**Spot welding robot for car body lines**

**Who needs it and why**
- A car maker welds body panels on its own lines and repairs its own robots.
- It needs a floor-standing six-axis spot welding robot, complete with welding gun, cables and hoses. A stopped robot stops the line.

**Volume**
- 1,000 a year.

**Arm**
- Payload 166 kg, with its centre of gravity up to 250 mm ahead of the tool flange and 250 mm off its axis.
- Reach to the wrist centre: at least 2,400 mm.
- The base turns ±180°. With cables and hoses fitted, the forearm rolls ±180°, the wrist bends ±100° and the flange turns ±180°.
- Speed: at least 100°/s on the three main axes and 150°/s on the wrist axes.
- Repeatability ±0.2 mm.
- Robot and gun together: at most 1,300 kg.

**Gun**
- 4,000 N at the electrodes for 0.5 s, and 10 kA for 0.25 s of that, every 2.5 s.
- Opening at least 110 mm; throat at least 220 mm deep.

**Must fit**
- Existing floor plates, measured from the swivel axis: eight M20 anchors at (±208, ±310) and (±275, ±250) mm, and two 16 mm pins at (−241, ±280) mm.
- Tool flange ISO 9409-1-125-6-M10; electrode caps ISO 5821, 16 mm.
- Separate cabinets: 200 V three-phase for the axes, 500 V at 1,000 Hz for welding.
- Cooling water: 4 l/min at 4 bar.

**Surroundings and safety**
- 5 to 45 °C, with weld spatter and dust.
- ISO 10218-1. The three main axes need mechanical end stops that hold the drive's full torque and absorb a runaway at full speed.

**Repair**
- Motors, end stops and gun wear parts are changed with the robot anchored.

# The design

**What the load does to each joint**

The payload weighs 1,628 N. Its centre of gravity lies 475 mm ahead of the bend axis and 250 mm aside, so the wrist sees 1,628 × 0.537 = 874 N m, and about 910 N m with the hand's own weight. The flange axis, J6, sees 1,628 × 0.25 = 407 N m.

The shoulder, J2, is the hard one. At full stretch the payload hangs 2.83 m ahead of it, which is 4.6 kN m. I estimate another 5.3 kN m for the arm itself, so 9.9 kN m in all. A 28.6 N m motor through 205 to 1 at 85 % gives 4.98 kN m, half of what is needed.

**Holding up the arm**

A counterweight 0.5 m behind the shoulder would have to weigh 6,650 / (9.81 × 0.5) = 1,360 kg, more than the whole robot may. A parallel link would bring the elbow motor down to the base, but it limits how far the arm folds. I choose a plain series arm with a nitrogen spring inside the hollow lower arm. The spring pushes between a fork 238 mm under J2 and a pin 563 mm up the arm. It is longest near upright, so it rights the arm both ways. With the arm 80° forward it gives 34.4 kN × 0.193 m = 6.6 kN m, which leaves 3.3 kN m for the motor. The motor's worst pose is another: with the arm about 30° forward and the forearm level, the load is some 7.0 kN m and the spring gives only 30.7 kN × 0.070 m = 2.15, so the motor holds about 4.85 of its 4.98. That is at 20 °C. At 45 °C the gas pushes 8.5 % harder: with the arm 60° back and the forearm level, the spring gives 33.5 × 0.175 × 1.085 = 6.4 kN m, weight takes up some 1.2, and 5.2 is left for the motor.

The links follow from the reach: 300 mm forward to J2, a lower arm of 1,160, then 200 up and 1,195 along the forearm. That makes 300 + 1,160 cos 10° + 1,212 = 2,654 mm.

**Three motors behind the elbow**

The wrist motors weigh 9.1 kg each. At the wrist they would add 27 × 9.81 × 1.2 = 320 N m to the elbow, and would sit in the spatter. Behind the elbow they help to balance the forearm. The price is three concentric shafts, mitre gears in the wrist, and axes that turn one another, which the controller must correct.

The aluminium forearm grows more than the steel shafts: 1 m × 11 × 10⁻⁶ × 40 K = 0.44 mm. The J5 tube is therefore located at the wrist and floats in a roller bearing at the elbow. The J6 bar inside it is 15 mm thick and turns at 47 Hz. Unsupported over 1.33 m it would whirl at 17 Hz, so two bushes in the tube steady it.

Each joint has a bought cycloidal reducer whose own bearings carry the link; at J5 a ball bearing on the far side helps. With at least 15 % lost in the gears:

- J3 needs about 4.0 kN m and has 4.8.
- J4 and J5 need 0.91 and have 0.98.
- J6 needs 0.41 and has 0.61.
- J1 lifts nothing; its peak of 7.8 kN m is there for acceleration.

J3 is the fastest main motor, at 121 × 198 / 6 = 3,990 rpm of the 4,000 allowed.

**Stops that are meant to be spent**

A fixed stop would cost J1 part of its turn. A steel dog therefore slides through 26° in an arc in the base, and the swivel's lug pushes it along. Peak torque puts 7,800 / 0.315 = 24.8 kN on it and 218 MPa in its 44 mm neck. In a crash the neck bends.

J2 and J3 run into steel cups, 44 mm outside and 36 inside. The worst is J3, with 9,000 / 0.138 = 65 kN, or 130 MPa. A cup folds at about 115 kN and takes some 4 kJ in 38 mm. One M10 screw holds it.

**The gun**

A scissor gun needs a pivot that carries current beside it, and an air cylinder for 4 kN would be over 90 mm across and need an air supply. I use a C-gun with a ball screw of 10 mm lead, driven by a belt from a 3.8 N m servo. Continuous force is 2π × 3.8 × 0.85 / 0.010 = 2,030 N. The squeeze lasts a fifth of the time, so its effective value is 4,000 × √0.2 = 1,790 N. The drive's peak is 4,500 N.

The C-arm is cast phosphor bronze, with milled water grooves under a soldered cover. Its back is 56 × 36 mm and sees about 70 MPa. The bent lower holder sees 4,000 × 69 / 2,141 = 129 MPa, too much for soft copper, so its copper is the alloy CuCr1Zr, aged after bending. Both poles are insulated from the aluminium frame.

**Castings, plate and bar**

At 1,000 a year the large links are sand castings: ductile iron for base, swivel frame, lower arm and wrist head, and A356 for elbow housing, forearm and yoke. They need draft, 3 mm of stock on machined faces, and cores that can be held and emptied. Walls are 12 mm in the lower arm and 14 in the base. Spur gears are hobbed and case-hardened. Gun plates, brackets and lids are laser-cut, and boxes are welded from sheet. Motors, reducers, spring, transformer, shunt, ball screw and bearings are bought.

Where two dowels locate one piece of the robot on another, or the floor plate's two pins locate the base, one stands in a slot, because two round holes would bind.

**Getting cables and water past six axes**

Everything rises through a 100 mm tube in J1. Two sleeves then loop up the outside of the lower arm, where they can be reached; inside it the spring takes the room. At J4 the supply lies as a U in a drum round the forearm. One leg winds up as the other unwinds, by half the joint's angle. Water passes transformer, fixed electrode and moving electrode in series.

**Building and mending it**

The base stands on trestles while the J1 reducer is bolted from below, and is then anchored. The lower arm follows with the J2 reducer, then the spring. Elbow, forearm and wrist are built as one group and bolted on. Gun and cables come last. Each motor has its own four screws. The dog lifts out together with its keeper, once the front cover is off and J1 stands a quarter turn round, so that the shoulder is out of the way.

**Check against the brief**

- Payload: met on paper by J3, 4.8 kN m against 4.0, and J6, 0.61 against 0.41. J4 and J5 have only 7 % in hand, on an estimated hand and gear loss; both are to be measured before release. J2 is to be tested: its 3 % in hand is less than the error in my estimate of the arm's weight. At 45 °C that estimate makes it a miss, 5.2 against 4.98, so J2 needs a stronger motor, chosen once the arm is weighed. The reducers' tilting loads are still to be confirmed with their supplier.
- Reach: met, 2,654 mm.
- Ranges: met by the joints, J1 ±180°, J4 ±210°, J5 ±120°, J6 ±205°. Whether the conduit's loop is long enough for J5 and J6 together is still to be worked out. Hose life is to be tested.
- Speeds: met on the main axes, at least 115°/s. The wrist's motors are ordered for 30 × 126 = 3,780 rpm, which gives it 173°/s or more; that speed is to be confirmed with their supplier.
- Repeatability: to be tested.
- Mass: estimated at 1,145 kg, to be weighed.
- Force: met by the motor, 2,030 N against 1,790 and at its peak 4,500 against 4,000. Holder and C-arm see their 129 and 70 MPa every 2.5 s, so their fatigue strength has to be worked out. The C-arm's deflection is to be tested.
- Current: to be tested for heating. The shunt's 512 mm² carries 10 kA × √0.1 = 3.2 kA effective, or 6.2 A/mm².
- Opening and throat: met, 131 and 255 mm.
- Floor plate: met, anchors and pins. The pins stand 560 mm apart and would bind in two round holes, so one hole is a slot, 18 mm long, that points at the other.
- Flange, caps, cabinet supplies: met. Water flow at 4 bar is to be tested.
- Temperature and spatter: growth is allowed for; the seals and sleeves are to be tested.
- ISO 10218-1: to be assessed together with the cabinet, which holds the stop circuit.
- End stops: they hold peak torque (J3's cup, with the weight added, 12.5 / 0.138 = 91 kN of 115; J1's neck 24.8 × 0.073 = 1.8 kN m of 4.3), but a runaway at full stretch and speed is missed at all three. At J2 the payload brings 2.7 kJ, the arm perhaps 1.7 more, and motor and weight, still pushing while the cup folds, (12 + 3.3) × 0.038 / 0.222 = 2.6, against a cup's 4. At J3 the payload brings 166 / 2 × (1.68 × 2.11)² = 1,040 J. The motor and some 3.5 kN m of weight, with the lower arm right back, add (9 + 3.5) × 0.038 / 0.138 = 3.4 kJ, and the forearm's own swing comes on top. At J1 the payload alone brings 3.9 kJ, and the dog's neck takes about 4.3 kN m × 0.5 rad = 2.2. It has no buffer, so it also meets its lug hard. J2 and J3 need cups with thicker walls, as wider or longer ones have no room, and J1 a stouter dog with a crush cup on each side of its lug, all sized with the push of motor and weight counted in. How the thicker cups fold, and whether the castings behind them bear it, is to be tested. The dog's slot must grow as well, or J1 loses part of its turn; whether it then clears the front anchors is still to be checked.
- Repair: met for stops, gun wear parts and every motor but J2's; the arm must be propped before a motor comes off, as the joint's brake goes with it. A prop can't stop the spring from throwing the arm up, so J2's motor is missed until that joint has a bolt-on lock that holds both ways, its strength to be worked out. The J1 reducer is the exception beyond that list, because its screws go in from below and the robot must be lifted.

Two more weak spots are my own choices. Bronze conducts poorly: the C-arm loses about 0.4 V of the transformer's 8 (10 kA × 38 µΩ). And the swivel frame is thick at the shoulder's front root, where no riser can stand, so the first castings are to be X-rayed there.

The model that follows still lacks J2's stronger motor, the new stops and the lock, and is not to be released without them.

design.py (build123d, millimetres) builds the pieces and their assembly, and ends with product, the parts list, where each made piece names the folder of its shop programs. Its other words: bodies: what moves as one, the first standing still; joins: how the copies of a body hold; joints: a tree, each at 0 in the pose drawn; stops: copies that meet at the end of a range; loops: pins that close a linkage; couples: gears, screws, belts and cables; followers: pushed along until they touch; cables: drawn only; order: each copy with the way it comes from, and how far; show: about six seconds of the product at work; stands: false if it is held, hung or bolted down; mounted: what a wall, door or bench holds; pushed: stays until it is moved on; part_of: the larger machine; yearly: how many are made in a year; spec: the ratings, loads, sizes and flows of such a product; drives: what moves each axis; tools: tool points with their payload. Part 1 of 6:

FILE: design.py
"""Six-axis spot welding robot for 166 kg, with its dress pack and a servo C-gun."""
import functools
import math
from bisect import bisect
from itertools import accumulate
from typing import NamedTuple

from build123d import *


X, Y, Z = Vector(1, 0, 0), Vector(0, 1, 0), Vector(0, 0, 1)
HERE = Location()
PITCH = {3: 0.5, 4: 0.7, 5: 0.8, 6: 1, 8: 1.25, 10: 1.5, 12: 1.75, 16: 2, 20: 2.5, 24: 3}
CLEARANCE = {3: 3.4, 4: 4.5, 5: 5.5, 6: 6.6, 8: 9, 10: 11, 12: 13.5, 16: 17.5, 20: 22}
COUNTERBORE = {3: 6.5, 4: 8, 5: 10, 6: 11, 8: 15, 10: 18, 12: 20, 16: 26, 20: 40}
HEAD = {3: (5.5, 2.5), 4: (7, 3), 5: (8.5, 4), 6: (10, 5), 8: (13, 6), 10: (16, 8), 12: (18, 10), 16: (24, 14), 20: (30, 17)}  # ISO 4762: head, key
SLIP, PILOT_PLAY, PRESS, LEAD_IN, DRAFT, STOCK = 0.04, 0.06, 0.02, 0.5, 1.5, 3  # off a spigot, off a large pilot in a milled seat, on keys, dowels and bearings' outer rings, chamfer, degrees, on a casting's machined face
K5, H5, TIGHT = 0.01, -0.01, 0.045  # on a ground shaft, where it holds and where it runs; interference of bushes and shanks
SHRINK = {15: 0.015, 30: 0.025, 45: 0.035}  # interference of a gear, by its shaft; it is warmed to 120 C and pressed home
DOWEL_FLOAT = 1  # each way, along a dowel's slot; of two dowels, one stands in a slot


def facing(origin, normal, turn=0):
    """A place whose z is the normal; its x is the frame's x, or y where the normal lies along x."""
    return Plane(origin, x_dir=Y if abs(normal.X) else X, z_dir=normal).location * Rot(0, 0, turn)


def polar(radius, angle):
    return radius * math.cos(math.radians(angle)), radius * math.sin(math.radians(angle))


def ring(d, count, first=0):
    return [polar(d / 2, first + 360 * k / count) for k in range(count)]


def grid(us, vs):
    return [(u, v) for u in us for v in vs]


def box(x0, x1, y0, y1, r=0):
    return [(x0, y0, r), (x1, y0, r), (x1, y1, r), (x0, y1, r)]


class Holes(NamedTuple):
    """Holes into the face that `at` stands on. Kinds: through, blind, flat (counterbore), ream, ream blind, tap (blind), tap through."""
    at: Location
    spots: list
    d: float
    depth: float
    kind: str = "through"
    fine: float = 0

    @property
    def pitch(self):
        return self.fine or PITCH[self.d]

    @property
    def places(self):
        return [self.at * Pos(*spot) for spot in self.spots]


class Bolts(NamedTuple):
    """A set of ISO 4762 screws: `at` is the outer face, the thread starts `grip` under it, the heads are sunk by `sink`."""
    at: Location
    spots: list
    d: int
    length: int
    grip: float
    sink: float = 0

    def clear(self, start=0, depth=None):
        holes = [Holes(self.at * Pos(0, 0, -start), self.spots, CLEARANCE[self.d], depth or self.grip - start)]
        return holes + [Holes(self.at, self.spots, COUNTERBORE[self.d], self.sink, "flat")] * bool(self.sink and not start)

    def tapped(self, through=0):
        at = self.at * Pos(0, 0, -self.grip)
        return [Holes(at, self.spots, self.d, through, "tap through") if through else Holes(at, self.spots, self.d, math.ceil(self.length + self.sink - self.grip + 1.5 * PITCH[self.d]), "tap")]

    def on(self, place):
        return self._replace(at=place * self.at)

    @property
    def places(self):
        return [self.at * Pos(*spot, -self.sink) for spot in self.spots]


class Dowels(NamedTuple):
    """A set of ISO 2338 pins, driven in flush with the outer face `at`, through a piece that is `grip` thick."""
    at: Location
    spots: list
    d: int
    length: int
    grip: float

    def reamed(self):
        return [Holes(self.at, self.spots, self.d, self.grip, "ream")]

    def seats(self, through=0):
        return [Holes(self.at * Pos(0, 0, -self.grip), self.spots, self.d, through or self.length - self.grip + 3, "ream" if through else "ream blind")]

    @property
    def places(self):
        return [self.at * Pos(*spot, -self.length) for spot in self.spots]


def radial(at, radius, angle, z=0):
    """A place on a rim round the z of `at`, facing outward."""
    return at * Rot(0, 0, angle) * facing((radius, 0, z), X)


def zero_hole(at, radius, angle, z):
    """One of the two holes, either side of a joint's seam, that take the zeroing gauge when the axis stands at 0."""
    return Holes(radial(at, radius, angle, z), [(0, 0)], 5, 7, "ream blind")


def within(place, holes):
    """Holes of a link, seen from a piece that stands at `place` on it."""
    return [h._replace(at=place.inverse() * h.at) for h in holes]


class Seat(NamedTuple):
    """A round machined face or bore: its floor is `at`, it is `height` deep, and it is cast with the diameter `cast`. A larger `cast` makes it a spigot. `mouth` is the height of its chamfered edge."""
    at: Location
    d: float
    height: float
    cast: float = 0
    mouth: float = 0


class Pocket(NamedTuple):
    """A milled floor inside corners, `height` under what was there."""
    at: Location
    corners: list
    height: float


class Motor(NamedTuple):
    side: int
    flange: int
    pilot: float
    circle: int
    screw: int
    screw_length: int
    shaft: int
    shaft_length: int
    key: tuple  # width, top from the axis
    frame: int
    brake: int
    encoder: int
    cap: int  # across the encoder
    seal: tuple  # O-ring under the flange: bore, cord
    washer: float = 0  # under each screw, if the flange can be shifted on them

    @property
    def bolts(self):
        return Bolts(facing((0, 0, -self.flange - self.washer), -Z), ring(self.circle, 4, 45), self.screw, self.screw_length, self.flange + self.washer)


class Reducer(NamedTuple):
    """Its origin is the middle of the carrier's face; the case lies under it."""
    flange: int
    body: int
    carrier: int
    length: int
    flange_from: int
    flange_to: int
    bore: int
    input_d: int
    input_from: int
    input_to: int
    spigot: int  # the case behind its flange
    pilot: int = 0  # on the carrier's face; under 0, a recess


class Gear(NamedTuple):
    """The hub's end stands on z = 0, the teeth are at the top, the keyway lies toward x."""
    module: float
    teeth: int
    face: int
    length: int
    hub: int
    bore: float
    key: tuple = None
    nose: int = 0  # bears on a bearing's inner ring
    seat: tuple = None  # bearing of the next shaft; without a bore, a recess for screw heads
    journal: tuple = None  # beyond the teeth: diameter, length


class Bent(NamedTuple):
    """A strip bent along the middle line `path` (x, z), `width` wide along y; inside radii are one thickness."""
    path: list
    width: float
    thick: float


def meshed(offset, driver, driven):
    """How far a gear's first tooth stands from the line of centres, if its mate's stands at `offset`."""
    return 180 / driven - offset * driver / driven


# ---------------------------------------------------------------- axes and pose
J2_FORWARD, J2_HEIGHT, LOWER_ARM, ELBOW_RISE, FOREARM, HAND_LENGTH = 300, 630, 1160, 200, 1195, 225
LEAN, LIFT = 28, 3
ARM = Plane((0, -J2_FORWARD, J2_HEIGHT), x_dir=(0, *polar(1, 90 - LEAN)), z_dir=X).location  # x along the arm, y forward, z out
J3_CENTRE = (ARM * Pos(LOWER_ARM, 0, 0)).position
ELBOW = Pos(J3_CENTRE) * Rot(0, 0, -90) * Rot(0, -LIFT, 0) * Pos(0, 0, ELBOW_RISE)  # x along the forearm, y to the arm's side, z up
WRIST = ELBOW * Pos(FOREARM, 0, 0)
HAND = WRIST * Rot(0, LIFT, 0)
GUN = HAND * Pos(HAND_LENGTH, 0, 0)

# ---------------------------------------------------------------- bought drives
MAIN_MOTOR = Motor(180, 20, 114.3, 200, 12, 40, 35, 70, (10, 20.5), 125, 35, 35, 108, (122, 3))
WRIST_MOTOR = Motor(130, 12, 110, 145, 8, 25, 22, 55, (8, 14), 140, 40, 40, 90, (114, 2))
GUN_MOTOR = Motor(104, 12, 80, 115, 6, 25, 14, 58, (5, 9), 122, 33, 66, 80, None, 1.6)
J1_REDUCER = Reducer(440, 370, 320, 125, 78, 105, 116, 160, 90, 133, 370)
J2_REDUCER = Reducer(350, 300, 250, 125, 89, 117, 0, 52, -30, 119, 300)
J3_REDUCER = Reducer(325, 280, 250, 110, 25, 50, 0, 52, 20, 125, 280)
J4_REDUCER = Reducer(240, 200, 170, 90, 15, 35, 36, 62, 60, 140, 200, -60)
J5_REDUCER = Reducer(204, 166, 140, 78, 50, 70, 0, 38, 20, 86, 166, 50)
J6_REDUCER = Reducer(180, 146, 120, 43, 25, 40, 0, 22, 12, 67, 106, 63)
REDUCTION = {"J1": 42, "J2": 205, "J3": 198, "J4": 36, "J5": 51, "J6": 81}
BEARINGS = {"6202": (15, 35, 11), "7202": (15, 35, 11), "6006": (30, 55, 13), "NU1006": (30, 55, 13), "6909": (45, 68, 12), "6816": (80, 100, 10)}
HOUSED = {size: (bore, outside - PRESS, width) for size, (bore, outside, width) in BEARINGS.items()}  # the outer rings' seats, N7
KEY_WIDTH, KEY_LENGTH, KEY_SUNK, KEY_SEAT = 5, 14, 3, 20  # DIN 6885 B 5 x 5 x 14, tight (P9) in an end-milled seat; it sets a gear's angle, and the shrink fit takes the torque
DRIVE_KEY, DRIVE_KEY_SUNK = (14, 6, 50), 3.5  # DIN 6885-3 A 14 x 6 x 50, where the J4 shaft slides into its reducer
CIRCLIPS = {15: (14.3, 1, 3.6, 2.2), 30: (28.6, 1.5, 5, 3.5)}  # DIN 471: groove, thickness, lugs, back
SHIM, SHIM_RING = 0.5, (45, 54.8)  # picked from 0.2 to 0.8, to set a mitre pair's backlash; the ring under the J5 shaft's front bearing
RECESS, PILOT_HEIGHT = 5, 4  # a carrier's pilot: as a recess, as a spigot
NIPPLE = 6  # DIN 71412 A, M6
SOCKET_PITCH, FITTING = 1, 10  # M10 x 1 for hose fittings and DIN 906 plugs
SOCKETS = {"Power": 36, "Motor": 36, "Encoder": 28, "Signal": 24, "Gun": 20}  # threads; no two on one panel are alike


def keyway(bore):
    return KEY_WIDTH, bore / 2 + 2.3


def keyed_bore(shaft):
    """Bore and keyway of a gear that is shrunk on a ground shaft."""
    return shaft[0] + K5 - SHRINK[shaft[0]], keyway(shaft[0])


def hat(half, leg, high, width, thick):
    """A strap with two feet: to its ends, to the middle of its legs, to the middle of its top."""
    side = [(half, thick / 2), (leg, thick / 2), (leg, high)]
    return Bent([*((-u, v) for u, v in side), *side[::-1]], width, thick)


# ---------------------------------------------------------------- base
FOOT, PLATE_TOP, NECK_TOP, BOX_TOP, FRONT_TOP, BASE_WALL = 4, 32, 186, 163, 160, 14
BASE_DECK, J1_SEAT, WELL = 80, 110, 188
BASE_PLATE = [(-126, -450, 8), (126, -450, 8), (126, -402, 20), (245, -352, 150), (335, -225, 30), (335, 245, 20), (250, 378), (-250, 378), (-445, 330, 30), (-445, -30, 30), (-335, -70, 30), (-335, -225, 30), (-245, -352, 150), (-126, -402, 20)]
BASE_CONE = [(0, FOOT), (304, FOOT), (302, PLATE_TOP - 2), (226, 130, 60), (221, NECK_TOP - 6)]
FRONT_BOX, DOG_BLOCK = box(-125, 125, -448, -150, 10), box(-138, 138, -345, -205, 14)
REAR_BOX = [(-150, 120), (150, 120), (150, 353, 10), (327, 353, 8), (327, 454, 8), (-150, 454, 8)]
REAR_ROOM = [(-133, 228, 8), (133, 228, 8), (133, 369, 20), (311, 369, 8), (311, 438, 8), (-133, 438, 8)]
REAR_FACE = 450
ANCHORS = Bolts(facing((0, 0, PLATE_TOP), Z), [*grid((-208, 208), (-310, 310)), *grid((-275, 275), (-250, 250))], 20, 30, PLATE_TOP, 2)  # eight M20 floor anchors
FOOT_PADS = [Rot(0, 0, angle) * Pos(362, 0) for angle in (49, 131, 229, 311)]
LOCATING_HOLES = Holes(ANCHORS.at, grid((-241,), (-280, 280)), 16, PLATE_TOP, "ream")  # for the floor plate's pins
NECK_ZERO, NECK_THREAD = zero_hole(HERE, 223, 0, 168), Holes(radial(HERE, 228, 0, 138), [(0, 0)], 8, 12, "tap")  # the thread holds the gauge
FOOT_PAD = box(-32, 32, -68, 68, 24)
TUBE_D, TUBE_BORE, TUBE_TOP, TUBE_COLLAR = 110, 100, 335, (122, 4)  # the reducer's carrier holds its collar down
DOG_RADIUS, DOG_SWING, DOG_FOOT, DOG_DEPTH, DOG_NECK, KEEPER_THICK = 315, 13, 90, 24, 44, 20  # it slides in an arc, so that J1 can make the full turn
DOG_BED = FRONT_TOP - KEEPER_THICK
DOG_AT = Rot(0, 0, -DOG_SWING) * Pos(0, -DOG_RADIUS, DOG_BED - DOG_DEPTH)
DOG = [(0, 0), (DOG_FOOT / 2 - 0.1, 0, -1), (DOG_FOOT / 2 - 0.1, DOG_DEPTH - 0.4, -0.5), (DOG_NECK / 2, DOG_DEPTH - 0.4, 2), (DOG_NECK / 2, 56), (14, 140, 4), (0, 140)]
# The keeper holds the dog's wide foot flat, and its slot runs on past the foot's, so that the neck has room to bend
KEEPER_AT, KEEPER, DOG_WAY = Pos(0, 0, DOG_BED), box(-124, 124, -447, -230, 10), (DOG_RADIUS, -93 - DOG_SWING, -87 + DOG_SWING, DOG_NECK + 5)
KEEPER_BOLTS = Bolts(Pos(0, 0, FRONT_TOP), [polar(DOG_RADIUS + side * 62, turn - 90) for side in (-1, 1) for turn in (-12, -4, 4, 12)], 12, 30, KEEPER_THICK, 12.5)
FRONT_COVER = Bent([(KEEPER[2][1], FRONT_TOP + 1), (-452, FRONT_TOP + 1), (-452, 37)], 252, 2)
FRONT_COVER_AT = Rot(0, 0, 90)
FRONT_COVER_BOLTS = Bolts(facing((0, 0, FRONT_TOP + 2), Z), grid((-110, 110), (-432, -246)), 6, 12, 2)
BATTERY_LID_AT, BATTERY_LID, BATTERY_WINDOW = Pos(265, 403, BOX_TOP), box(-58, 58, -46, 46, 4), box(-40, 40, -30, 30, 6)
BATTERY_LID_BOLTS = Bolts(BATTERY_LID_AT * Pos(0, 0, 3), grid((-51, 51), (-39, 39)), 5, 12, 3)
DUCT_LID_AT, DUCT_LID, DUCT_WINDOW = Pos(0, 345, BOX_TOP), box(-145, 145, -100, 104, 6), box(-115, 115, -75, 75, 15)
DUCT_LID_BOLTS = Bolts(DUCT_LID_AT * Pos(0, 0, 3), [*grid((-137, 137), (-90, 5, 96)), (0, 96)], 5, 12, 3)
CONNECTOR_PLATE_AT, CONNECTOR_PLATE, CONNECTOR_WINDOW = facing((0, REAR_FACE, 90), Y), box(-125, 125, -58, 58, 5), box(-100, 100, -36, 36, 10)
CONNECTOR_THICK = 12
CONNECTOR_FACE = CONNECTOR_PLATE_AT * Pos(0, 0, CONNECTOR_THICK)
CONNECTOR_PLATE_BOLTS = Bolts(CONNECTOR_FACE, grid((-114, 114), (-47, 47)), 5, 20, CONNECTOR_THICK)
BASE_SOCKETS = {kind: Holes(CONNECTOR_FACE, [(u, -22)], SOCKETS[kind], CONNECTOR_THICK, "tap through", SOCKET_PITCH) for kind, u in (("Encoder", -75), ("Signal", -28), ("Gun", 15))}
INLET_AT, INLET_FLANGE, INLET_WINDOW = CONNECTOR_FACE * Pos(-30, 19), box(-70, 70, -21.5, 21.5, 4), box(-56, 56, -17.5, 17.5, 3)  # bulkhead housing of size 24 B, for the six motors and their brakes
INLET_BOLTS = Bolts(INLET_AT * Pos(0, 0, 4), grid((-65, 65), (-16, 16)), 4, 12, 4)
BASE_PORTS = Holes(CONNECTOR_PLATE_AT * facing((0, 0, 0), -Z), grid((58,), (-17, 17)), FITTING, CONNECTOR_THICK, "tap through", 1)  # cooling water, in and out
EARTH_AT, EARTH_PALM = facing((0, WELL + BASE_WALL + 2, 104), Y), 2  # bare metal behind the connector plate
EARTH_BOLT = Bolts(EARTH_AT * Pos(0, 0, EARTH_PALM), [(0, 0)], 8, 12, EARTH_PALM)
BOARD, BOARD_THICK, BOARD_SPOTS, STANDOFF = (72, 52), 1.6, grid((-31, 31), (-21, 21)), 20
BOARD_AT = BATTERY_LID_AT * facing((0, 0, -STANDOFF), -Z)
BOARD_BOLTS = Bolts(BOARD_AT * Pos(0, 0, BOARD_THICK), BOARD_SPOTS, 3, 6, BOARD_THICK)
STANDOFF_HOLES = Holes(BATTERY_LID_AT * Pos(0, 0, 3), BOARD_SPOTS, 3, 3, "tap through")
BASE_DRAINS = Holes(Pos(0, 0, J1_SEAT + RECESS), ring(350, 4, 45), 9, J1_SEAT + RECESS - BASE_DECK)  # they also take the fixture's screws
BASE_SADDLE_AT = facing((0, 165, 68), -Z)  # it holds all cables under the deck, where they start to twist with J1
SUPPLY_WAY = Holes(facing((-152, 290, 95), -X), [(0, 0)], 50, 22)
# J1 is greased from under its reducer, and the old grease leaves by the plug in the swivel's deck
J1_FEED_AT, J1_FEED_RADIUS, J1_FEED_FACE, J1_FEED_Z, GREASE_WAY = Rot(0, 0, 210), 148, 262, 95, 9
J1_NIPPLE = Holes(radial(J1_FEED_AT, J1_FEED_FACE, 0, J1_FEED_Z), [(0, 0)], FITTING, 8, "tap", 1)
J1_FEED = [Holes(J1_NIPPLE.at, [(0, 0)], GREASE_WAY, J1_FEED_FACE - J1_FEED_RADIUS + 2, "blind"), Holes(J1_FEED_AT * Pos(0, 0, J1_SEAT), [(J1_FEED_RADIUS, 0)], GREASE_WAY - 1, J1_SEAT - J1_FEED_Z, "blind")]

# One box serves the welding supply on the base and the motors behind the elbow: tray, ends and rim are welded all round, the lid lies on a gasket, and the socket plates on sealant.
TRAY_LENGTH, TRAY_WIDTH, TRAY_HEIGHT, TRAY_SHEET, RIM_THICK, GASKET_THICK, GASKET_FREE = 330, 150, 124, 3, 4, 2, 3
TRAY_WALL = (TRAY_WIDTH - TRAY_SHEET) / 2
TRAY = Bent([(-TRAY_WALL, TRAY_HEIGHT), (-TRAY_WALL, TRAY_SHEET / 2), (TRAY_WALL, TRAY_SHEET / 2), (TRAY_WALL, TRAY_HEIGHT)], TRAY_LENGTH, TRAY_SHEET)
TRAY_END = [(-TRAY_WIDTH / 2, 0, 2 * TRAY_SHEET), (TRAY_WIDTH / 2, 0, 2 * TRAY_SHEET), (TRAY_WIDTH / 2, TRAY_HEIGHT), (-TRAY_WIDTH / 2, TRAY_HEIGHT)]
TRAY_ENDS_AT = [facing((0, y, 0), -Y) for y in (-TRAY_LENGTH / 2, TRAY_LENGTH / 2 + TRAY_SHEET)]
TRAY_LID, TRAY_MOUTH = (box(by - TRAY_WIDTH / 2, TRAY_WIDTH / 2 - by, by - TRAY_LENGTH / 2 - TRAY_SHEET, TRAY_LENGTH / 2 + TRAY_SHEET - by, r) for by, r in ((0, 2), (20, 8)))
RIM_AT, GASKET_AT, TRAY_LID_AT = (Pos(0, 0, z) for z in accumulate((TRAY_HEIGHT, RIM_THICK, GASKET_THICK)))
TRAY_LID_BOLTS = Bolts(TRAY_LID_AT * Pos(0, 0, TRAY_SHEET), grid((-64, 64), (-156, -52, 52, 156)), 4, 10, TRAY_SHEET + GASKET_THICK)
TRAY_BOLTS = Bolts(facing((0, 0, TRAY_SHEET), Z), grid((-35, 35), (-130, 40)), 8, 12, TRAY_SHEET)
SOCKET_SPOTS = {"Power": (-24, 85), "Signal": (28, 85)}
TRAY_SOCKETS = [Holes(Pos(0, 0, TRAY_SHEET), [spot], SOCKETS[kind] + 0.5, TRAY_SHEET) for kind, spot in SOCKET_SPOTS.items()]
SOCKET_PLATE, END_WINDOW = box(-70, 70, 10, 122, 4), box(-54, 54, 30, 112, 8)
SOCKET_PLATE_BOLTS = Bolts(Pos(0, 0, TRAY_SHEET), grid((-62, 62), (18, 114)), 4, 6, TRAY_SHEET)
SOCKET_PLATES_AT = [facing((0, way * (TRAY_LENGTH / 2 + TRAY_SHEET), 0), Y * way, 90 + 90 * way) for way in (-1, 1)]
BOX_SOCKETS = [[facing((-way * u, way * (TRAY_LENGTH / 2 + 2 * TRAY_SHEET), v), Y * way) for u, v in SOCKET_SPOTS.values()] for way in (-1, 1)]
BOX_EARTH_AT = facing((TRAY_SHEET - TRAY_WIDTH / 2, 0, 60), X)  # the wall is left bare under its lug, as the lid is under its screws
BOX_EARTH_BOLT = Bolts(BOX_EARTH_AT * facing((0, 0, -TRAY_SHEET), -Z), [(0, 0)], 8, 16, TRAY_SHEET)
SUPPLY_BOX_AT = Pos(-374, 232, PLATE_TOP)

# ---------------------------------------------------------------- swivel frame, J1 and J2
J1_AT = facing((0, 0, J1_SEAT), -Z)
J1_FLANGE = J1_SEAT + J1_REDUCER.flange_to
J1_GEAR_FOOT = J1_SEAT + J1_REDUCER.input_to
RING_TOP, DECK_UNDER, DECK_TOP, J1_MOTOR_SEAT = 245, 263, 295, 325
J1_CARRIER_BOLTS = Bolts(facing((0, 0, BASE_DECK), -Z), ring(270, 12, 15), 16, 50, J1_SEAT - BASE_DECK, 2)
J1_CASE_SPOTS = ring(404, 16, 11.25)
J1_COVERED = (4, 5, 9, 10, 11, 12)  # under the shoulder and the motor the screws go in from below
J1_UPPER_BOLTS = Bolts(facing((0, 0, RING_TOP + 2), Z), [s for k, s in enumerate(J1_CASE_SPOTS) if k not in J1_COVERED], 12, 50, RING_TOP + 2 - J1_FLANGE, 2)
J1_LOWER_BOLTS = Bolts(facing((0, 0, J1_SEAT + J1_REDUCER.flange_from), -Z), [(u, -v) for k, (u, v) in enumerate(J1_CASE_SPOTS) if k in J1_COVERED], 12, 35, 27, 13)
CENTRE_GEAR = Gear(2.5, 104, 25, 25, 0, 124, seat=(0, 200, 9))
J1_PINION = Gear(2.5, 26, 28, 79, 56, MAIN_MOTOR.shaft, (10, 20.8))
J1_MOTOR_ANGLE, PINION_GAP = 112.5, 5
CENTRE_GEAR_AT = Pos(0, 0, J1_GEAR_FOOT) * Rot(0, 0, J1_MOTOR_ANGLE)
CENTRE_GEAR_BOLTS = Bolts(CENTRE_GEAR_AT * Pos(0, 0, CENTRE_GEAR.length - CENTRE_GEAR.seat[2]), ring(142, 6), 8, 30, CENTRE_GEAR.length - CENTRE_GEAR.seat[2])
J1_MOTOR_AT = Rot(0, 0, J1_MOTOR_ANGLE) * facing((CENTRE_GEAR.module * (CENTRE_GEAR.teeth + J1_PINION.teeth) / 2, 0, J1_MOTOR_SEAT), -Z)
MOTOR_PAD, MOTOR_WELL = box(-93, 93, -93, 93, 16), box(-98, 98, -98, 98, 20)
PINION_ROOM, TUBE_SEAL = 78, (TUBE_D, 130, 12)
DECK = [(-180, -245), (218, -245), (250, 10, 60), (250, 325, 20), (195, 325, 10), (150, 305, 40), (90, 305, 20), (55, 342, 15), (-55, 342, 15), (-90, 305, 20), (-130, 305, 60), (-235, 130, 100), (-235, -60, 100)]
STOP_LUG, STOP_LUG_HEIGHT = (80, 40), 50  # it meets the stop dog high up, so that the dog bends in a crash and is renewed
STOP_LUG_AT = Pos(0, DOG_RADIUS, DECK_UNDER - STOP_LUG_HEIGHT)
STOP_LUG_BOLTS = Bolts(STOP_LUG_AT * facing((0, 0, 0), -Z), [(-20, 0), (20, 0)], 16, 60, STOP_LUG_HEIGHT, 17)
SHOULDER_FACE, SHOULDER_BACK, J2_SEAT, J2_MOTOR_SEAT = 38, -180, -75, -115
DOME = [(-156, -452, -166, 472, 743, 2.7, J2_HEIGHT), (-135, -467, -147, 460, 757, 2.4, J2_HEIGHT), (-100, -479, -130, 450, 777, 2.2, J2_HEIGHT), (-40, -488, -114, 442, 805, 2, J2_HEIGHT), (10, -491, -109, 439, 819, 2, J2_HEIGHT), (SHOULDER_FACE, -491, -109, 439, 821, 2, J2_HEIGHT)]
PEDESTAL = [(-478, 476, 14), (-478, 418, 20), (-412, 330, 12), (-370, 310), (-200, 280), (-75, 280), (-75, 330, 30), (-135, 500), (-420, 500)]
PEDESTAL_ROOM = [(-452, 424, 10), (-396, 346, 10), (-240, 305, 10), (-95, 305, 10), (-132, 424, 10)]
APRON = [(-240, DECK_UNDER), (-200, DECK_UNDER), (-200, DECK_TOP), (-240, 315), (-392, 317, 5), (-392, 303, 5)]
PEDESTAL_PLAN = [(SHOULDER_FACE - 2, -490), (SHOULDER_FACE - 2, -70), (SHOULDER_BACK, -70, 40), (SHOULDER_BACK, -490, 50)]
J2_AXIS = facing((0, -J2_FORWARD, J2_HEIGHT), X)
J2_AT = facing((J2_SEAT, -J2_FORWARD, J2_HEIGHT), -X)
J2_MOTOR_AT = J2_AXIS * Pos(0, 0, J2_MOTOR_SEAT)
J2_CARRIER_BOLTS = Bolts(facing((J2_MOTOR_SEAT, -J2_FORWARD, J2_HEIGHT), -X), [polar(84, 90 * k + a) for k in range(4) for a in (-20, 0, 20)], 16, 45, J2_SEAT - J2_MOTOR_SEAT, 17)
HUB_FACE = J2_SEAT + J2_REDUCER.flange_to
J2_CASE_BOLTS = Bolts(facing((0, 0, J2_SEAT + J2_REDUCER.flange_from), -Z), ring(324, 18), 12, 50, 28)  # on the lower arm
STOP_BAR_AT, STOP_BAR_THICK, STOP_BAR_RADII, STOP_BAR_ANGLES = Pos(0, 0, DECK_UNDER - 15), 15, (222, 252), (-128, -60)  # with the block, the cam for a zone switch that the user may add
STOP_BAR_BOLTS = Bolts(facing((0, 0, DECK_UNDER - STOP_BAR_THICK), -Z), [polar(236, a) for a in (66, 122)], 8, 30, STOP_BAR_THICK)
STOP_BLOCK, STOP_BLOCK_THICK = [(-42, 0), (-34, -52, 4), (34, -52, 4), (42, 0)], 20
STOP_BLOCK_AT = Rot(0, 0, -5) * facing((0, -224, DECK_UNDER - STOP_BAR_THICK), -Y)
STOP_BLOCK_BOLTS = Bolts(STOP_BLOCK_AT * facing((0, -52, STOP_BLOCK_THICK / 2), -Y), [(-20, 0), (20, 0)], 8, 70, 52 + STOP_BAR_THICK, 10)
DECK_BRACKET = Bent([(100, 510), (100, DECK_TOP + 2.5), (222, DECK_TOP + 2.5), (222, 400)], 130, 5)
DECK_BRACKET_AT = Pos(0, 215, 0)
DECK_BRACKET_BOLTS = Bolts(facing((160, 215, DECK_TOP + 5), Z), grid((-28, 28), (-42, 42)), 8, 20, 5)
DECK_BRACKET_EYE = Holes(facing((224.5, 215, 352), X), [(0, 0)], 22, 5)
DECK_SADDLE_AT = facing((102.5, 185, 455), X, 90)
# Two like brackets beside the cable tube hold the welding supply and the leads of J1 and J2, where they stop twisting
SUPPLY_BRACKET = Bent([(46, DECK_TOP + 2.5), (2.5, DECK_TOP + 2.5), (2.5, 472)], 60, 5)
SUPPLY_BRACKETS_AT = [Pos(*spot) * Rot(0, 0, 90) for spot in ((180, 50), (-165, -30))]
SUPPLY_BRACKET_BOLTS = Bolts(Pos(0, 0, DECK_TOP + SUPPLY_BRACKET.thick), [(32, -17), (32, 17)], 8, 20, SUPPLY_BRACKET.thick)
SUPPLY_STRAP_ON, LEAD_SADDLE_ON = facing((0, 0, 402), -X, -90), facing((SUPPLY_BRACKET.thick, 0, 415), X, -90)
SUPPLY_STRAP_AT, LEAD_SADDLE_AT = SUPPLY_BRACKETS_AT[0] * SUPPLY_STRAP_ON, SUPPLY_BRACKETS_AT[1] * LEAD_SADDLE_ON
DECK_THREADS = Holes(Pos(0, 0, DECK_TOP), [(228, 80), (120, 275), (-125, 255), (-208, 110)], 8, DECK_TOP - DECK_UNDER, "tap through")  # for the user's brackets
DECK_WAYS = Holes(Pos(0, 0, DECK_TOP), J1_UPPER_BOLTS.spots, 21, DECK_TOP - DECK_UNDER)  # for the screws' heads
SWIVEL_EYES = [Holes(facing((258, 0, 279), X), [(35, 0), (300, 0)], 12, 24, "tap"), Holes(facing((12, -468, 478), X), [(0, 0)], 16, 28, "tap")]
DOME_THREAD = Holes(facing((-130, -472, J2_HEIGHT), -Y), [(0, 0)], 8, 16, "tap")
J2_ZERO_ANGLE = 110  # from the arm, and from upright
SWIVEL_ZEROS = [zero_hole(HERE, 220, 0, 230), zero_hole(J2_AXIS, 191, 90 + J2_ZERO_ANGLE, 24)]

# ---------------------------------------------------------------- end stops of J2 and J3
# Each is a steel cup with a urethane pad, which meets a lug 1 degree past the range. The cup bears the drive's peak; in a crash it folds up at about 115 kN, takes 4 kJ in 38 mm, and is renewed.
J2_RANGE, J3_RANGE, OVERRUN, CRUSH_ANGLE = (-60, 80), (-80, 150), 1, 10
CRUSH_D, CRUSH_BORE, CRUSH_FLOOR, CRUSH_LENGTH, PAD_THICK = 44, 36, 6, 64, 5
STOP_LENGTH, FLANK_SLOT = CRUSH_LENGTH + PAD_THICK, 21
CRUSH_CUP = [(CLEARANCE[10] / 2, 0), (CRUSH_D / 2, 0, -LEAD_IN), (CRUSH_D / 2, CRUSH_LENGTH, -LEAD_IN), (CRUSH_BORE / 2, CRUSH_LENGTH, -LEAD_IN), (CRUSH_BORE / 2, CRUSH_FLOOR), (CLEARANCE[10] / 2, CRUSH_FLOOR)]
CRUSH_BOLT = Bolts(Pos(0, 0, CRUSH_FLOOR), [(0, 0)], 10, 25, CRUSH_FLOOR)


def cup_on(lug):
    """A lug's place lies on its face, with y out of the face and z along the joint's axis."""
    return lug * Rot(-90, 0, 0)


def flank(lug, length, z0, z1):
    """What the cutter's side takes off a lug's face, from its floor at z0 toward z1."""
    return Pocket(lug * facing((0, FLANK_SLOT / 2, z0), Z * math.copysign(1, z1 - z0)), box(-length / 2, length / 2, -FLANK_SLOT / 2, FLANK_SLOT / 2, FLANK_SLOT / 2), abs(z1 - z0))


J2_STOP_RADIUS, J2_STOP_Z, J2_STOP_ANGLES, J2_STOP_TIP, J2_RIB = 222, 16, (-58, 36), 30, 18  # on the arm's inner face, at the ends of a rib
J2_SEATS_AT = [Rot(0, 0, angle) * Pos(J2_STOP_RADIUS, way * (J2_STOP_TIP - STOP_LENGTH), J2_STOP_Z) * Rot(0, 0, 90 - 90 * way) for angle, way in zip(J2_STOP_ANGLES, (-1, 1))]
J2_LUGS = [(Rot(0, 0, 90 + angle + end + way * OVERRUN), [(r, way * (J2_STOP_TIP + v), bend) for r, v, bend in ((184, 0, 0), (250, 0, 5), (240, 36, 10), (196, 100, 0), (165, 100, 0))])
           for angle, end, way in zip(J2_STOP_ANGLES, J2_RANGE, (-1, 1))]  # round the J2 axis
J3_STOP_Z, J3_LUG_TOP, J3_LUG = 160, 200, (113, 164, -252, -175)  # one lug on the elbow carries both cups: ahead of the J3 axis from, to; above it, as negative values, from, to
J3_SEATS_AT = [Pos(J3_LUG[0] + 25, J3_LUG[3], J3_STOP_Z), Pos(J3_LUG[0], J3_LUG[2] + 27, J3_STOP_Z) * Rot(0, 0, 90)]  # round the J3 axis
J3_ANVILS_AT = [Pos(LOWER_ARM, 0, -J3_STOP_Z) * Rot(0, 0, 90 - end - way * OVERRUN) * seat * Pos(0, STOP_LENGTH) for seat, end, way in zip(J3_SEATS_AT, J3_RANGE, (-1, 1))]  # on the arm's flanks
J3_ANVILS = [[(-28, 0, 0), (26, 0, 12), (100, 45, 0), (-28, 45, 0)], [(-40, 0, 0), (28, 0, 8), (50, 110, 0), (-40, 60, 0)]]

# ---------------------------------------------------------------- balancer
BALANCER_PLANE, PIVOT_DROP, TOP_PIVOT, EYE_WIDTH, FORK_GAP = 155, 238, (560, -55), 56, 58
PIN_D, PIN_LENGTH, STUD = 50, 135, 24
EYE_BEARING, EYE_BALL, EYE_NECK = (75, 28), 66, 58  # GEM 50 ES-2RS, 50 x 75 x 56: its outer ring, its sphere, its inner ring's ends
LOW_PIVOT_AT = facing((BALANCER_PLANE, -J2_FORWARD, J2_HEIGHT - PIVOT_DROP), X)
TOP_PIVOT_AT = ARM * Pos(*TOP_PIVOT, BALANCER_PLANE)
SPRING_WAY = LOW_PIVOT_AT.position - TOP_PIVOT_AT.position
SPRING_AT = Plane(TOP_PIVOT_AT.position, x_dir=X, z_dir=SPRING_WAY).location
BARREL_D, BARREL_END, SPRING_ROD_D = 112, 510, 50
ROD_EYE_D, TOP_EYE_D, EYE_FLAT = 144, 132, 8
LUG_FACE, LUG_D, TOP_PIN_FACE = 218, 110, 78
LOW_PIN_AT = LOW_PIVOT_AT * Pos(0, 0, LUG_FACE - BALANCER_PLANE)
TOP_PIN_AT = facing((*TOP_PIVOT, TOP_PIN_FACE), -Z)  # on the lower arm
PIN = [(0, -PIN_LENGTH), (PIN_D / 2 - SLIP / 2, -PIN_LENGTH, -2), (PIN_D / 2 - SLIP / 2, 0), (41, 0), (41, 9, -1), (0, 9)]
LOW_PIN_HOLE, TOP_PIN_HOLE = (Holes(at, [(0, 0)], PIN_D, PIN_LENGTH + 3, "blind") for at in (LOW_PIN_AT, TOP_PIN_AT))
PIN_BOLTS = Bolts(Pos(0, 0, 9), ring(66, 4, 45), 6, 16, 9, 4)
PIN_FEEDS = (BALANCER_PLANE - LUG_FACE, TOP_PIN_FACE - BALANCER_PLANE)  # the bearing's middle, on the lower pin and on the upper
PIN_NIPPLE = Holes(PIN_BOLTS.at, [(0, 0)], 8, 8, "tap", 1)
PIN_WAYS = [Holes(PIN_BOLTS.at, [(0, 0)], 7, 12 - PIN_FEEDS[1], "blind"), *(Holes(radial(HERE, PIN_D / 2, 0, z), [(0, 0)], 4, PIN_D / 2) for z in PIN_FEEDS)]  # for grease

# ---------------------------------------------------------------- lower arm: along, back, front, inside, outside, fullness, parting
ARM_PARTING, ARM_WALL, HUB_D, HUB_OUT = 180, 12, 356, 95
ARM_ROWS = [(s, t0, t1, z0, z1, n, ARM_PARTING) for s, t0, t1, z0, z1, n in [
    (-20, -170, 172, 50, 280, (3, 5)), (45, -232, 226, 48, 288, (3, 5)), (120, -250, 256, 47, 294, (3, 5)), (205, -235, 245, 47, 299, (3, 6)),
    (310, -207, 196, 53, 301, (3, 4)), (400, -184, 178, 62, 301, (3, 4)), (500, -164, 172, 78, 299, (3, 4)), (610, -144, 157, 98, 295, (3, 3.5)),
    (780, -112, 126, 103, 284, (3, 3)), (900, -102, 101, 108, 268, (3, 3)), (1000, -112, 106, 110, 248, (3, 3)), (1080, -128, 126, 110, 228, (3, 3)), (LOWER_ARM, -138, 138, 110, 208, (3, 3))]]
MOUTH_SLANT, MOUTH, LIP = 14, [(-330, HUB_OUT), (102, HUB_OUT, 50), (94, 340), (-330, 340)], 13
J3_FACE, J3_FLAT, J3_HUB_D, J3_FLAT_D = 100, 215, 300, 268
J3_GROUPS = (LEAN, LEAN + 180)
J3_SPOTS = [polar(r, group + a) for group in J3_GROUPS for r, angles in ((108, (-24, -8, 8, 24)), (78, (-22, 0, 22))) for a in angles]
J3_CARRIER_BOLTS = Bolts(facing((LOWER_ARM, 0, J3_FLAT), Z), J3_SPOTS, 16, 120, J3_FLAT - J3_FACE - RECESS, 12)
CORE_WINDOW = (800, 10, 70)  # along, across, diameter
CLAMP_PLATES_AT = [Pos(358, 0, 306) * Rot(0, 0, LEAN - 90), Pos(760, -48, 294) * Rot(0, 0, LEAN - 90)]  # x back, y up
CLAMP_PLATES = [[(-70, -45, 6), (-45, -78, 6), (126, -78, 6), (126, -45, 6), (70, -20, 6), (70, 45, 6), (-45, 90, 6), (-70, 75, 6)],
                [(-70, -55, 6), (-35, -95, 6), (35, -95, 6), (70, -45, 6), (195, -45, 6), (195, 45, 6), (70, 45, 6), (35, 95, 6), (-35, 95, 6), (-70, 75, 6)]]
CLAMP_PLATE_THICK, STRAP_STATIONS = 6, (0, 125)
CLAMP_PLATE_BOLTS = Bolts(Pos(0, 0, CLAMP_PLATE_THICK), grid((-28, 28), (-40, 40)), 6, 12, CLAMP_PLATE_THICK)
STRAP = hat(68, 42, 82, 60, 2.5)
STRAP_BOLTS = Bolts(Pos(0, 0, STRAP.thick), grid((-58, 58), (-18, 18)), 5, 8, STRAP.thick)
# The motor harness is held in its sleeve by saddles on the deck, the lower clamp plate and the elbow, which squeeze it by 2, and by two ties on the upper plate
HARNESS_D = 56
HARNESS_SADDLE, HARNESS_BOLTS = hat(50, HARNESS_D / 2, HARNESS_D - 1, 20, 2), Bolts(Pos(0, 0, 2), [(-41, 0), (41, 0)], 5, 8, 2)
ARM_SADDLE_AT, HARNESS_TIES_AT = Pos(72, -62, CLAMP_PLATE_THICK), [Pos(0, v, CLAMP_PLATE_THICK) for v in (-78, 78)]
HARNESS_TIE, TIE_SPAN = (7.6, 1.6), 40
TIE_SLOTS = [[(at.position.X + side * (TIE_SPAN / 2 + u), at.position.Y + v, 1) for u, v, _ in box(0, 6, -5, 5)] for at in HARNESS_TIES_AT for side in (-1, 1)]
RATING_PLATE_AT, RATING_PLATE = Pos(170, -4, 303), box(-38, 38, -50, 50, 6)
RATING_PLATE_BOLTS = Bolts(RATING_PLATE_AT * Pos(0, 0, 1), grid((-31, 31), (-43, 43)), 3, 6, 1)

# ---------------------------------------------------------------- elbow housing and wrist motors, from the forearm's axis
J3_AXIS = facing((0, 0, -ELBOW_RISE), Y)
J3_AT = J3_AXIS * Pos(0, 0, J3_FACE + RECESS)
J3_SEAT, J3_MOTOR_SEAT, SHROUD_END = J3_FACE + RECESS - J3_REDUCER.flange_to, -30, -135
J3_MOTOR_AT = J3_AXIS * Pos(0, 0, J3_MOTOR_SEAT)
J3_CASE_BOLTS = Bolts(J3_AT * Pos(0, 0, -J3_REDUCER.flange_from), ring(303, 16, 11.25), 12, 45, 25)
J3_STOPS_AT = [cup_on(J3_AXIS * lug) for lug in J3_SEATS_AT]
ROOT_FACE, ROOT_D, ROOT_PILOT, CASE_BACK, CASE_FRONT, MOTOR_PLATE_THICK, SHELF_Z = 185, 312, 100, -215, -125, 20, 166
GEAR_CASE = [(97, -149, 22), (97, 149, 22), (0, 153), (-55, 150, 30), (-178, 72, 22), (-178, -72, 22), (-55, -150, 30), (0, -153)]  # y, z
GEAR_ROOM = [(90, -60, 30), (90, 60, 30), (62, 128, 24), (-48, 128, 24), (-156, 58, 24), (-156, -58, 24), (-48, -128, 24), (62, -128, 24)]
MOTOR_PLATE = [(97, -151, 22), (97, 151, 22), (50, 151, 10), (36, SHELF_Z, 4), (-76, SHELF_Z, 4), (-76, 137, 10), (-178, 72, 22), (-178, -72, 22), (-55, -151, 30)]
MOTOR_PLATE_AT = facing((CASE_BACK - MOTOR_PLATE_THICK, 0, 0), X)
MOTOR_PLATE_BOLTS = Bolts(facing((CASE_BACK - MOTOR_PLATE_THICK, 0, 0), -X), [(u, way * v) for u, v in ((86, 116), (-50, 139), (-100, 108), (-150, 76)) for way in (-1, 1)], 8, 25, MOTOR_PLATE_THICK, 9)
MOTOR_PLATE_DOWELS = Dowels(MOTOR_PLATE_BOLTS.at, grid((-75,), (-123.5, 123.5)), 8, 35, MOTOR_PLATE_THICK)  # they fix the three pinions' centres, by a hole and a slot in the plate
J4_SHAFT, J5_SHAFT, J6_SHAFT = (45, 33), (30, 19), (15, 0)  # journals, bore
J4_BODY, SEAL_GAP = 48, 4
SHAFT_SEALS = {"J4": (J4_BODY, 62, 8), "J5": (J5_SHAFT[0], 47, 7)}  # they keep the grease in the gear case and in the wrist head
J4_GEAR = Gear(2, 84, 16, 34, 62, *keyed_bore(J4_SHAFT), 52, HOUSED["NU1006"])  # the J5 shaft floats in its roller bearing, as the aluminium arm grows more than the shaft
J5_GEAR = Gear(2, 60, 16, 32, 48, *keyed_bore(J5_SHAFT), 38, HOUSED["6202"])
J6_GEAR = Gear(2, 47, 16, 24, 32, *keyed_bore(J6_SHAFT), 21)
J4_GEAR_X = -117
J5_GEAR_X = J4_GEAR_X - J4_GEAR.length
J6_GEAR_X = J5_GEAR_X - J5_GEAR.length
WRIST_DRIVES = {"J4": (J4_GEAR, J4_GEAR_X, 180), "J5": (J5_GEAR, J5_GEAR_X, 72), "J6": (J6_GEAR, J6_GEAR_X, -72)}  # gear, its hub's end, the motor's bearing from y
PINION_TEETH, OUTBOARD = {"J4": 24, "J5": 24, "J6": 37}, (40, 47, 12)  # HK 4012, in a seat of R6, as it is in aluminium
PINIONS = {axis: Gear(2, PINION_TEETH[axis], 20, x - gear.length + gear.face + 2 - (CASE_BACK - MOTOR_PLATE_THICK + PINION_GAP), 40, WRIST_MOTOR.shaft, (8, 14.3)) for axis, (gear, x, _) in WRIST_DRIVES.items()}
PINIONS["J4"] = PINIONS["J4"]._replace(journal=(OUTBOARD[0] + H5, 21))  # the longest runs in a needle bearing in the case's front wall
WRIST_MOTOR_SPOTS = {axis: polar(gear.module * (gear.teeth + PINIONS[axis].teeth) / 2, angle) for axis, (gear, _, angle) in WRIST_DRIVES.items()}
SET_SCREW, SET_SCREW_LENGTH, SET_SCREW_AT = 5, 8, 10
SHELF_AT, SHELF = Pos(CASE_BACK - MOTOR_PLATE_THICK / 2, -20, SHELF_Z), box(-330, 10, -66, 62, 6)
SHELF_THICK = 10
SHELF_BOLTS = Bolts(SHELF_AT * Pos(0, 0, SHELF_THICK), [(0, v) for v in (-10, 15, 40)], 8, 25, SHELF_THICK)
JUNCTION_BOX_AT = SHELF_AT * Pos(-240, -14, SHELF_THICK) * Rot(0, 0, 90)

LEAD_BRACKET_AT, LEAD_BRACKET_THICK = SHELF_AT * facing((-272, SHELF[2][1], 0), Y, 180), 3  # for the user's leads
LEAD_BRACKET = [(-34, -4, 3), (36, -4, 3), (46, 60, 10), (90, 84, 20), (205, 100, 2), (205, 108, 2), (165, 122, 20), (30, 120, 30), (-10, 100, 20), (-34, 45, 20)]
LEAD_BRACKET_BOLTS = Bolts(LEAD_BRACKET_AT * Pos(0, 0, LEAD_BRACKET_THICK), grid((-22, 22), (SHELF_THICK / 2,)), 5, 12, LEAD_BRACKET_THICK)
SUPPORT_OUT = 292
SUPPORT = Bent([(J3_LUG[1], J3_LUG_TOP + 3), (118, J3_LUG_TOP + 3), (118, SUPPORT_OUT - 3), (-112, SUPPORT_OUT - 3)], 76, 6)
SUPPORT_AT = facing((0, 0, 8), Y)
SUPPORT_BOLTS = Bolts(SUPPORT_AT * Pos(0, 0, J3_LUG_TOP + SUPPORT.thick), grid((146,), (-24, 12)), 10, 25, SUPPORT.thick)
SUPPORT_SADDLE_AT = SUPPORT_AT * facing((35, 0, SUPPORT_OUT - SUPPORT.thick), -Z)
SUPPORT_STRAP_AT = SUPPORT_AT * Pos(-42, 6, SUPPORT_OUT)

# ---------------------------------------------------------------- forearm and cable drum
J4_AT = facing((-255, 0, 0), X)  # on the wrist
J4_FACE = FOREARM + J4_AT.position.X
BELL_FACE, FOREARM_D, BRUSH_AT, BRUSH_THICK = J4_FACE - J4_REDUCER.flange_to, 150, 566, 12
JOURNAL_D, JOURNAL_PLAY, JOURNAL_ENDS = 152, 0.6, (BRUSH_AT - 14, BRUSH_AT + BRUSH_THICK + 10)  # a bare, turned band on which the acetal ring carries the drum's front
ROOT_BOLTS = Bolts(facing((ROOT_FACE + 19, 0, 0), X), ring(266, 12, 15), 10, 35, 19)
J4_CASE_BOLTS = Bolts(facing((J4_FACE - J4_REDUCER.flange_from, 0, 0), X), ring(220, 12, 15), 8, 35, 20)
DRUM_FROM, DRUM_TO, DRUM_SHEET = 168, 470, 1.5
DRUM_BOLTS = [Bolts(Rot(a, 0, 0) * facing((ROOT_FACE - 9, 0, ROOT_D / 2 + DRUM_SHEET), Z), [(0, 0)], 5, 10, DRUM_SHEET) for a in (-120, -30, 60, 150)]
DRUM_WAY = Holes(Rot(-36, 0, 0) * facing((290, 0, ROOT_D / 2 + DRUM_SHEET), Z), [(0, 0)], 70, 8)
DRUM_DRAIN = Holes(Rot(-120, 0, 0) * facing((272, 0, ROOT_D / 2 + DRUM_SHEET), Z), [(0, 0)], 10, 3)
ENTRY_HALF, ENTRY_TOP = 45, 26
ENTRY_FOOT = math.sqrt((ROOT_D / 2 + DRUM_SHEET) ** 2 - (ENTRY_HALF - DRUM_SHEET / 2) ** 2) - ROOT_D / 2 - DRUM_SHEET
ENTRY_HOOD, ENTRY_HOOD_AT = Bent([(-ENTRY_HALF, ENTRY_FOOT), (-ENTRY_HALF, ENTRY_TOP), (ENTRY_HALF, ENTRY_TOP), (ENTRY_HALF, ENTRY_FOOT)], 70, DRUM_SHEET), DRUM_WAY.at * Pos(40, 0) * Rot(0, 0, 90)
BAND = (ROOT_D + 2 * DRUM_SHEET, 4, 452, 474)  # bore, thickness, from, to
CONE, CONE_SHEET = [(123, 0), (137, 0, 5), (152, 100)], 1.5  # inside of the front cover, from the brush ring backward
CONE_AT = facing((BRUSH_AT - FOREARM - CONE_SHEET, 0, 0), -X)  # on the wrist
CONE_WAY = Holes(Rot(-52, 0, 0) * facing((518 - FOREARM, 0, 152), Z), [(0, 0)], DRUM_WAY.d, 20)
BRUSH_D, BRUSH_RING_AT = 272, facing((BRUSH_AT - FOREARM, 0, 0), X)
BRUSH_BOLTS = Bolts(facing((BRUSH_AT - FOREARM - CONE_SHEET, 0, 0), -X), ring(256, 6, 0), 4, 10, CONE_SHEET)

# ---------------------------------------------------------------- wrist head, from the wrist centre
HEAD_D, NECK_D, NECK_FLANGE, NECK_PILOT, HEAD_SIDE, HEAD_BORE, END_CAP = 112, 84, 18, -J4_REDUCER.pilot, 64, 68, (36, 44)
J4_CARRIER_BOLTS = Bolts(J4_AT * Pos(0, 0, NECK_FLANGE), ring(144, 10, 18), 10, 35, NECK_FLANGE)
J5_AT = facing((0, -HEAD_SIDE - J5_REDUCER.flange_to, 0), -Y)
J5_CASE_BOLTS = Bolts(J5_AT * Pos(0, 0, -J5_REDUCER.flange_from), ring(186, 12, 15), 8, 35, 20)
LARGE_MITRE = Gear(2, 30, 9, 48, 42, *keyed_bore(J5_SHAFT), 38)  # its length is the mounting distance
SMALL_MITRE = Gear(2, 20, 9, 30, 25, *keyed_bore(J6_SHAFT), 20)
NEEDLE, THRUST_RACE, STEADY = (J6_SHAFT[0], 21, 12), (J6_SHAFT[0], 28, 4), (J6_SHAFT[0], J5_SHAFT[1], 20)  # HK 1512; AXK 1528 between two washers; two bushes along the span, against whirling
NECK_BEARING, NECK_BEARING_X = (J5_SHAFT[0], 42, 17), J4_AT.position.X - 3.5  # RNA 4905 2RS in the head's spigot: a third support for the J5 shaft, which lifts the whirling speed of both shafts well over their own
CARTRIDGE_D, CARTRIDGE_TOP, CROSS_SHAFT = 44, 72, (11, 92)
CARTRIDGE_SEAT, CROSS_BEARING = HOUSED["6202"][1] / 2, HOUSED["6202"][2]
CROSS_COLLAR = (20, SMALL_MITRE.length + CROSS_BEARING, CARTRIDGE_TOP - CROSS_BEARING)  # between the two bearings: diameter, from, to
CARTRIDGE = [(CARTRIDGE_SEAT, SMALL_MITRE.length, -LEAD_IN), (CARTRIDGE_D / 2 - SLIP / 2, SMALL_MITRE.length, -1), (CARTRIDGE_D / 2 - SLIP / 2, HEAD_SIDE + SHIM), (35, HEAD_SIDE + SHIM), (35, CARTRIDGE_TOP, -LEAD_IN), (CARTRIDGE_SEAT, CARTRIDGE_TOP, -LEAD_IN),
             (CARTRIDGE_SEAT, CROSS_COLLAR[2]), (15, CROSS_COLLAR[2]), (15, CROSS_COLLAR[1]), (CARTRIDGE_SEAT, CROSS_COLLAR[1])]
CARTRIDGE_BOLTS = Bolts(Pos(0, 0, CARTRIDGE_TOP), ring(57, 4, 45), 4, 12, CARTRIDGE_TOP - HEAD_SIDE, 4.5)
CROSS_GEAR = Gear(2, 60, 14, 16, 20, *keyed_bore(J6_SHAFT))
NOSE_GEAR = CROSS_GEAR._replace(teeth=48)
NOSE_SHAFT_X = CROSS_GEAR.module * (CROSS_GEAR.teeth + NOSE_GEAR.teeth) / 2
CROSS_AT, NOSE_AT = facing((0, 0, 0), Y), facing((NOSE_SHAFT_X, 0, 0), Y)
SHAFT_ENDS = {"J4": (J4_GEAR_X - J4_GEAR.length + J4_GEAR.seat[2] + 1, J4_FACE - 84), "J5": (J5_GEAR_X - J5_GEAR.length + J5_GEAR.seat[2] + 1, FOREARM - SMALL_MITRE.length - THRUST_RACE[2]), "J6": (J6_GEAR_X - J6_GEAR.length, FOREARM - CROSS_SHAFT[0])}
SHAFT_KEYS = {"J4": (J4_GEAR_X - 8,), "J5": (J5_GEAR_X - 8, FOREARM - 41), "J6": (J6_GEAR_X - 12, FOREARM - 23)}
CROSS_KEYS, STEADY_X, DRIVE_KEY_X = (23, 80), (270, 710), J4_FACE - 113
J4_SHOULDERS = (J4_GEAR_X + BEARINGS["6909"][2], J4_FACE - J4_REDUCER.input_to - 2)
FRONT_BEARING_X = -LARGE_MITRE.length - BEARINGS["6006"][2]  # of the J5 shaft
MITRE_CLIP = 14.1  # from the apex to the circlip at a small mitre's toe
CLIPS_AT = {"J5": (FOREARM + FRONT_BEARING_X - CIRCLIPS[30][1],), "J6": (FOREARM - MITRE_CLIP - CIRCLIPS[15][1],), "cross": (MITRE_CLIP, CARTRIDGE_TOP + CROSS_GEAR.length)}
J6_RUNNING = (J6_GEAR_X + BEARINGS["6202"][2] + 2, FOREARM - SMALL_MITRE.length)  # h5, in the steady bushes and the needles
GLUE_HOLES = [Holes(radial(HERE, J5_SHAFT[0] / 2, 180, x + STEADY[2] / 2), [(0, 0)], 3, 7) for x in STEADY_X]  # each bush is pushed to its hole by a gauge rod, and glued through it
DRESS_BAR_Y = 129
DRESS_BAR = Bent([(J4_AT.position.X + NECK_FLANGE + 2.5, 59), (J4_AT.position.X + NECK_FLANGE + 2.5, DRESS_BAR_Y), (BRUSH_AT + BRUSH_THICK - FOREARM + 2.5, DRESS_BAR_Y), (BRUSH_AT + BRUSH_THICK - FOREARM + 2.5, 84)], 104, 5)
DRESS_BAR_AT = facing((0, 0, 0), Y)
DRESS_BAR_BOLTS = Bolts(J4_AT * Pos(0, 0, NECK_FLANGE + DRESS_BAR.thick), [J4_CARRIER_BOLTS.spots[0], J4_CARRIER_BOLTS.spots[-1]], 10, 40, NECK_FLANGE + DRESS_BAR.thick)
BRUSH_BAR_BOLTS = Bolts(BRUSH_RING_AT * Pos(0, 0, BRUSH_THICK + DRESS_BAR.thick), [(100, -36), (100, 36)], 5, 16, DRESS_BAR.thick)
PLUG_D, PLUG_GROOVE, PLUG_AT = 54, 50, facing((-540, DRESS_BAR_Y + 2.5 + 27, 0), X)
SADDLE_TOP, SADDLE_STATIONS = (PLUG_D + PLUG_GROOVE) / 2 + 1, (25, 165)
SADDLE = hat(50, PLUG_GROOVE / 2 + 1, SADDLE_TOP, 24, 2)
SADDLES_AT = [facing((PLUG_AT.position.X + along, DRESS_BAR_Y + 2.5, 0), Y, 90) for along in SADDLE_STATIONS]
SADDLE_BOLTS = Bolts(Pos(0, 0, SADDLE.thick), [(-41, 0), (41, 0)], 4, 6, SADDLE.thick)
CONDUIT_D = 60
CONDUIT_SADDLE, CONDUIT_SADDLE_AT = hat(52, CONDUIT_D / 2 + 0.5, CONDUIT_D, 20, 2), facing((-262, DRESS_BAR_Y + 2.5, 0), Y, 90)  # it squeezes the conduit by 1
CONDUIT_BOLTS = Bolts(Pos(0, 0, CONDUIT_SADDLE.thick), [(-44, 0), (44, 0)], 4, 6, CONDUIT_SADDLE.thick)
HOOD = Bent([(BRUSH_AT + BRUSH_THICK - FOREARM + 2, 84), (BRUSH_AT + BRUSH_THICK - FOREARM + 2, 159), (480 - FOREARM, 159)], 116, 4)
HOOD_AT = Rot(-16, 0, 0)
HOOD_BOLTS = Bolts(HOOD_AT * BRUSH_RING_AT * Pos(0, 0, BRUSH_THICK + HOOD.thick), [(-40, 104), (40, 104)], 5, 16, HOOD.thick)

# ---------------------------------------------------------------- yoke and flange, from the wrist centre
CHEEK_IN, CHEEK_OUT, CHEEK_RADII, POCKET_RADII, COVER_THICK, NOSE_FACE = 52, 94, (77, 64), (65, 52), 8, 165
J6_AT = facing((NOSE_FACE + J6_REDUCER.flange_to, 0, 0), X)
J6_CASE_BOLTS = Bolts(J6_AT * Pos(0, 0, -J6_REDUCER.flange_from), [polar(82, 45 + 90 * k + a) for k in range(4) for a in (-12, 12)], 8, 30, 15)
YOKE_LUG = [(112, -42, 10), (140, -68, 10), (162, -68, 10), (162, 68, 10), (140, 68, 10), (112, 42, 10)]  # narrow where it swings past the neck
YOKE_PLATE_THICK = 15
YOKE_PLATE = [(-80, -80, 80), (30, -80, 120), (162, -68, 10), (162, 68, 10), (30, 80, 120), (-80, 80, 79)]
J5_CARRIER_BOLTS = Bolts(J5_AT * Pos(0, 0, YOKE_PLATE_THICK), ring(110, 12, 15), 10, 30, YOKE_PLATE_THICK)
YOKE_LUG_BOLTS = Bolts(J5_AT * Pos(0, 0, YOKE_PLATE_THICK), grid((126, 148), (-24, 24)), 10, 35, YOKE_PLATE_THICK)
YOKE_DOWEL, YOKE_DOWEL_SPOTS = (12, 35), [(143, -52), (143, 52)]  # the first carries the torque of J5, with the screws; the second, in a slot, keeps the plate from turning
COVER_AT = facing((0, CHEEK_OUT, 0), Y)
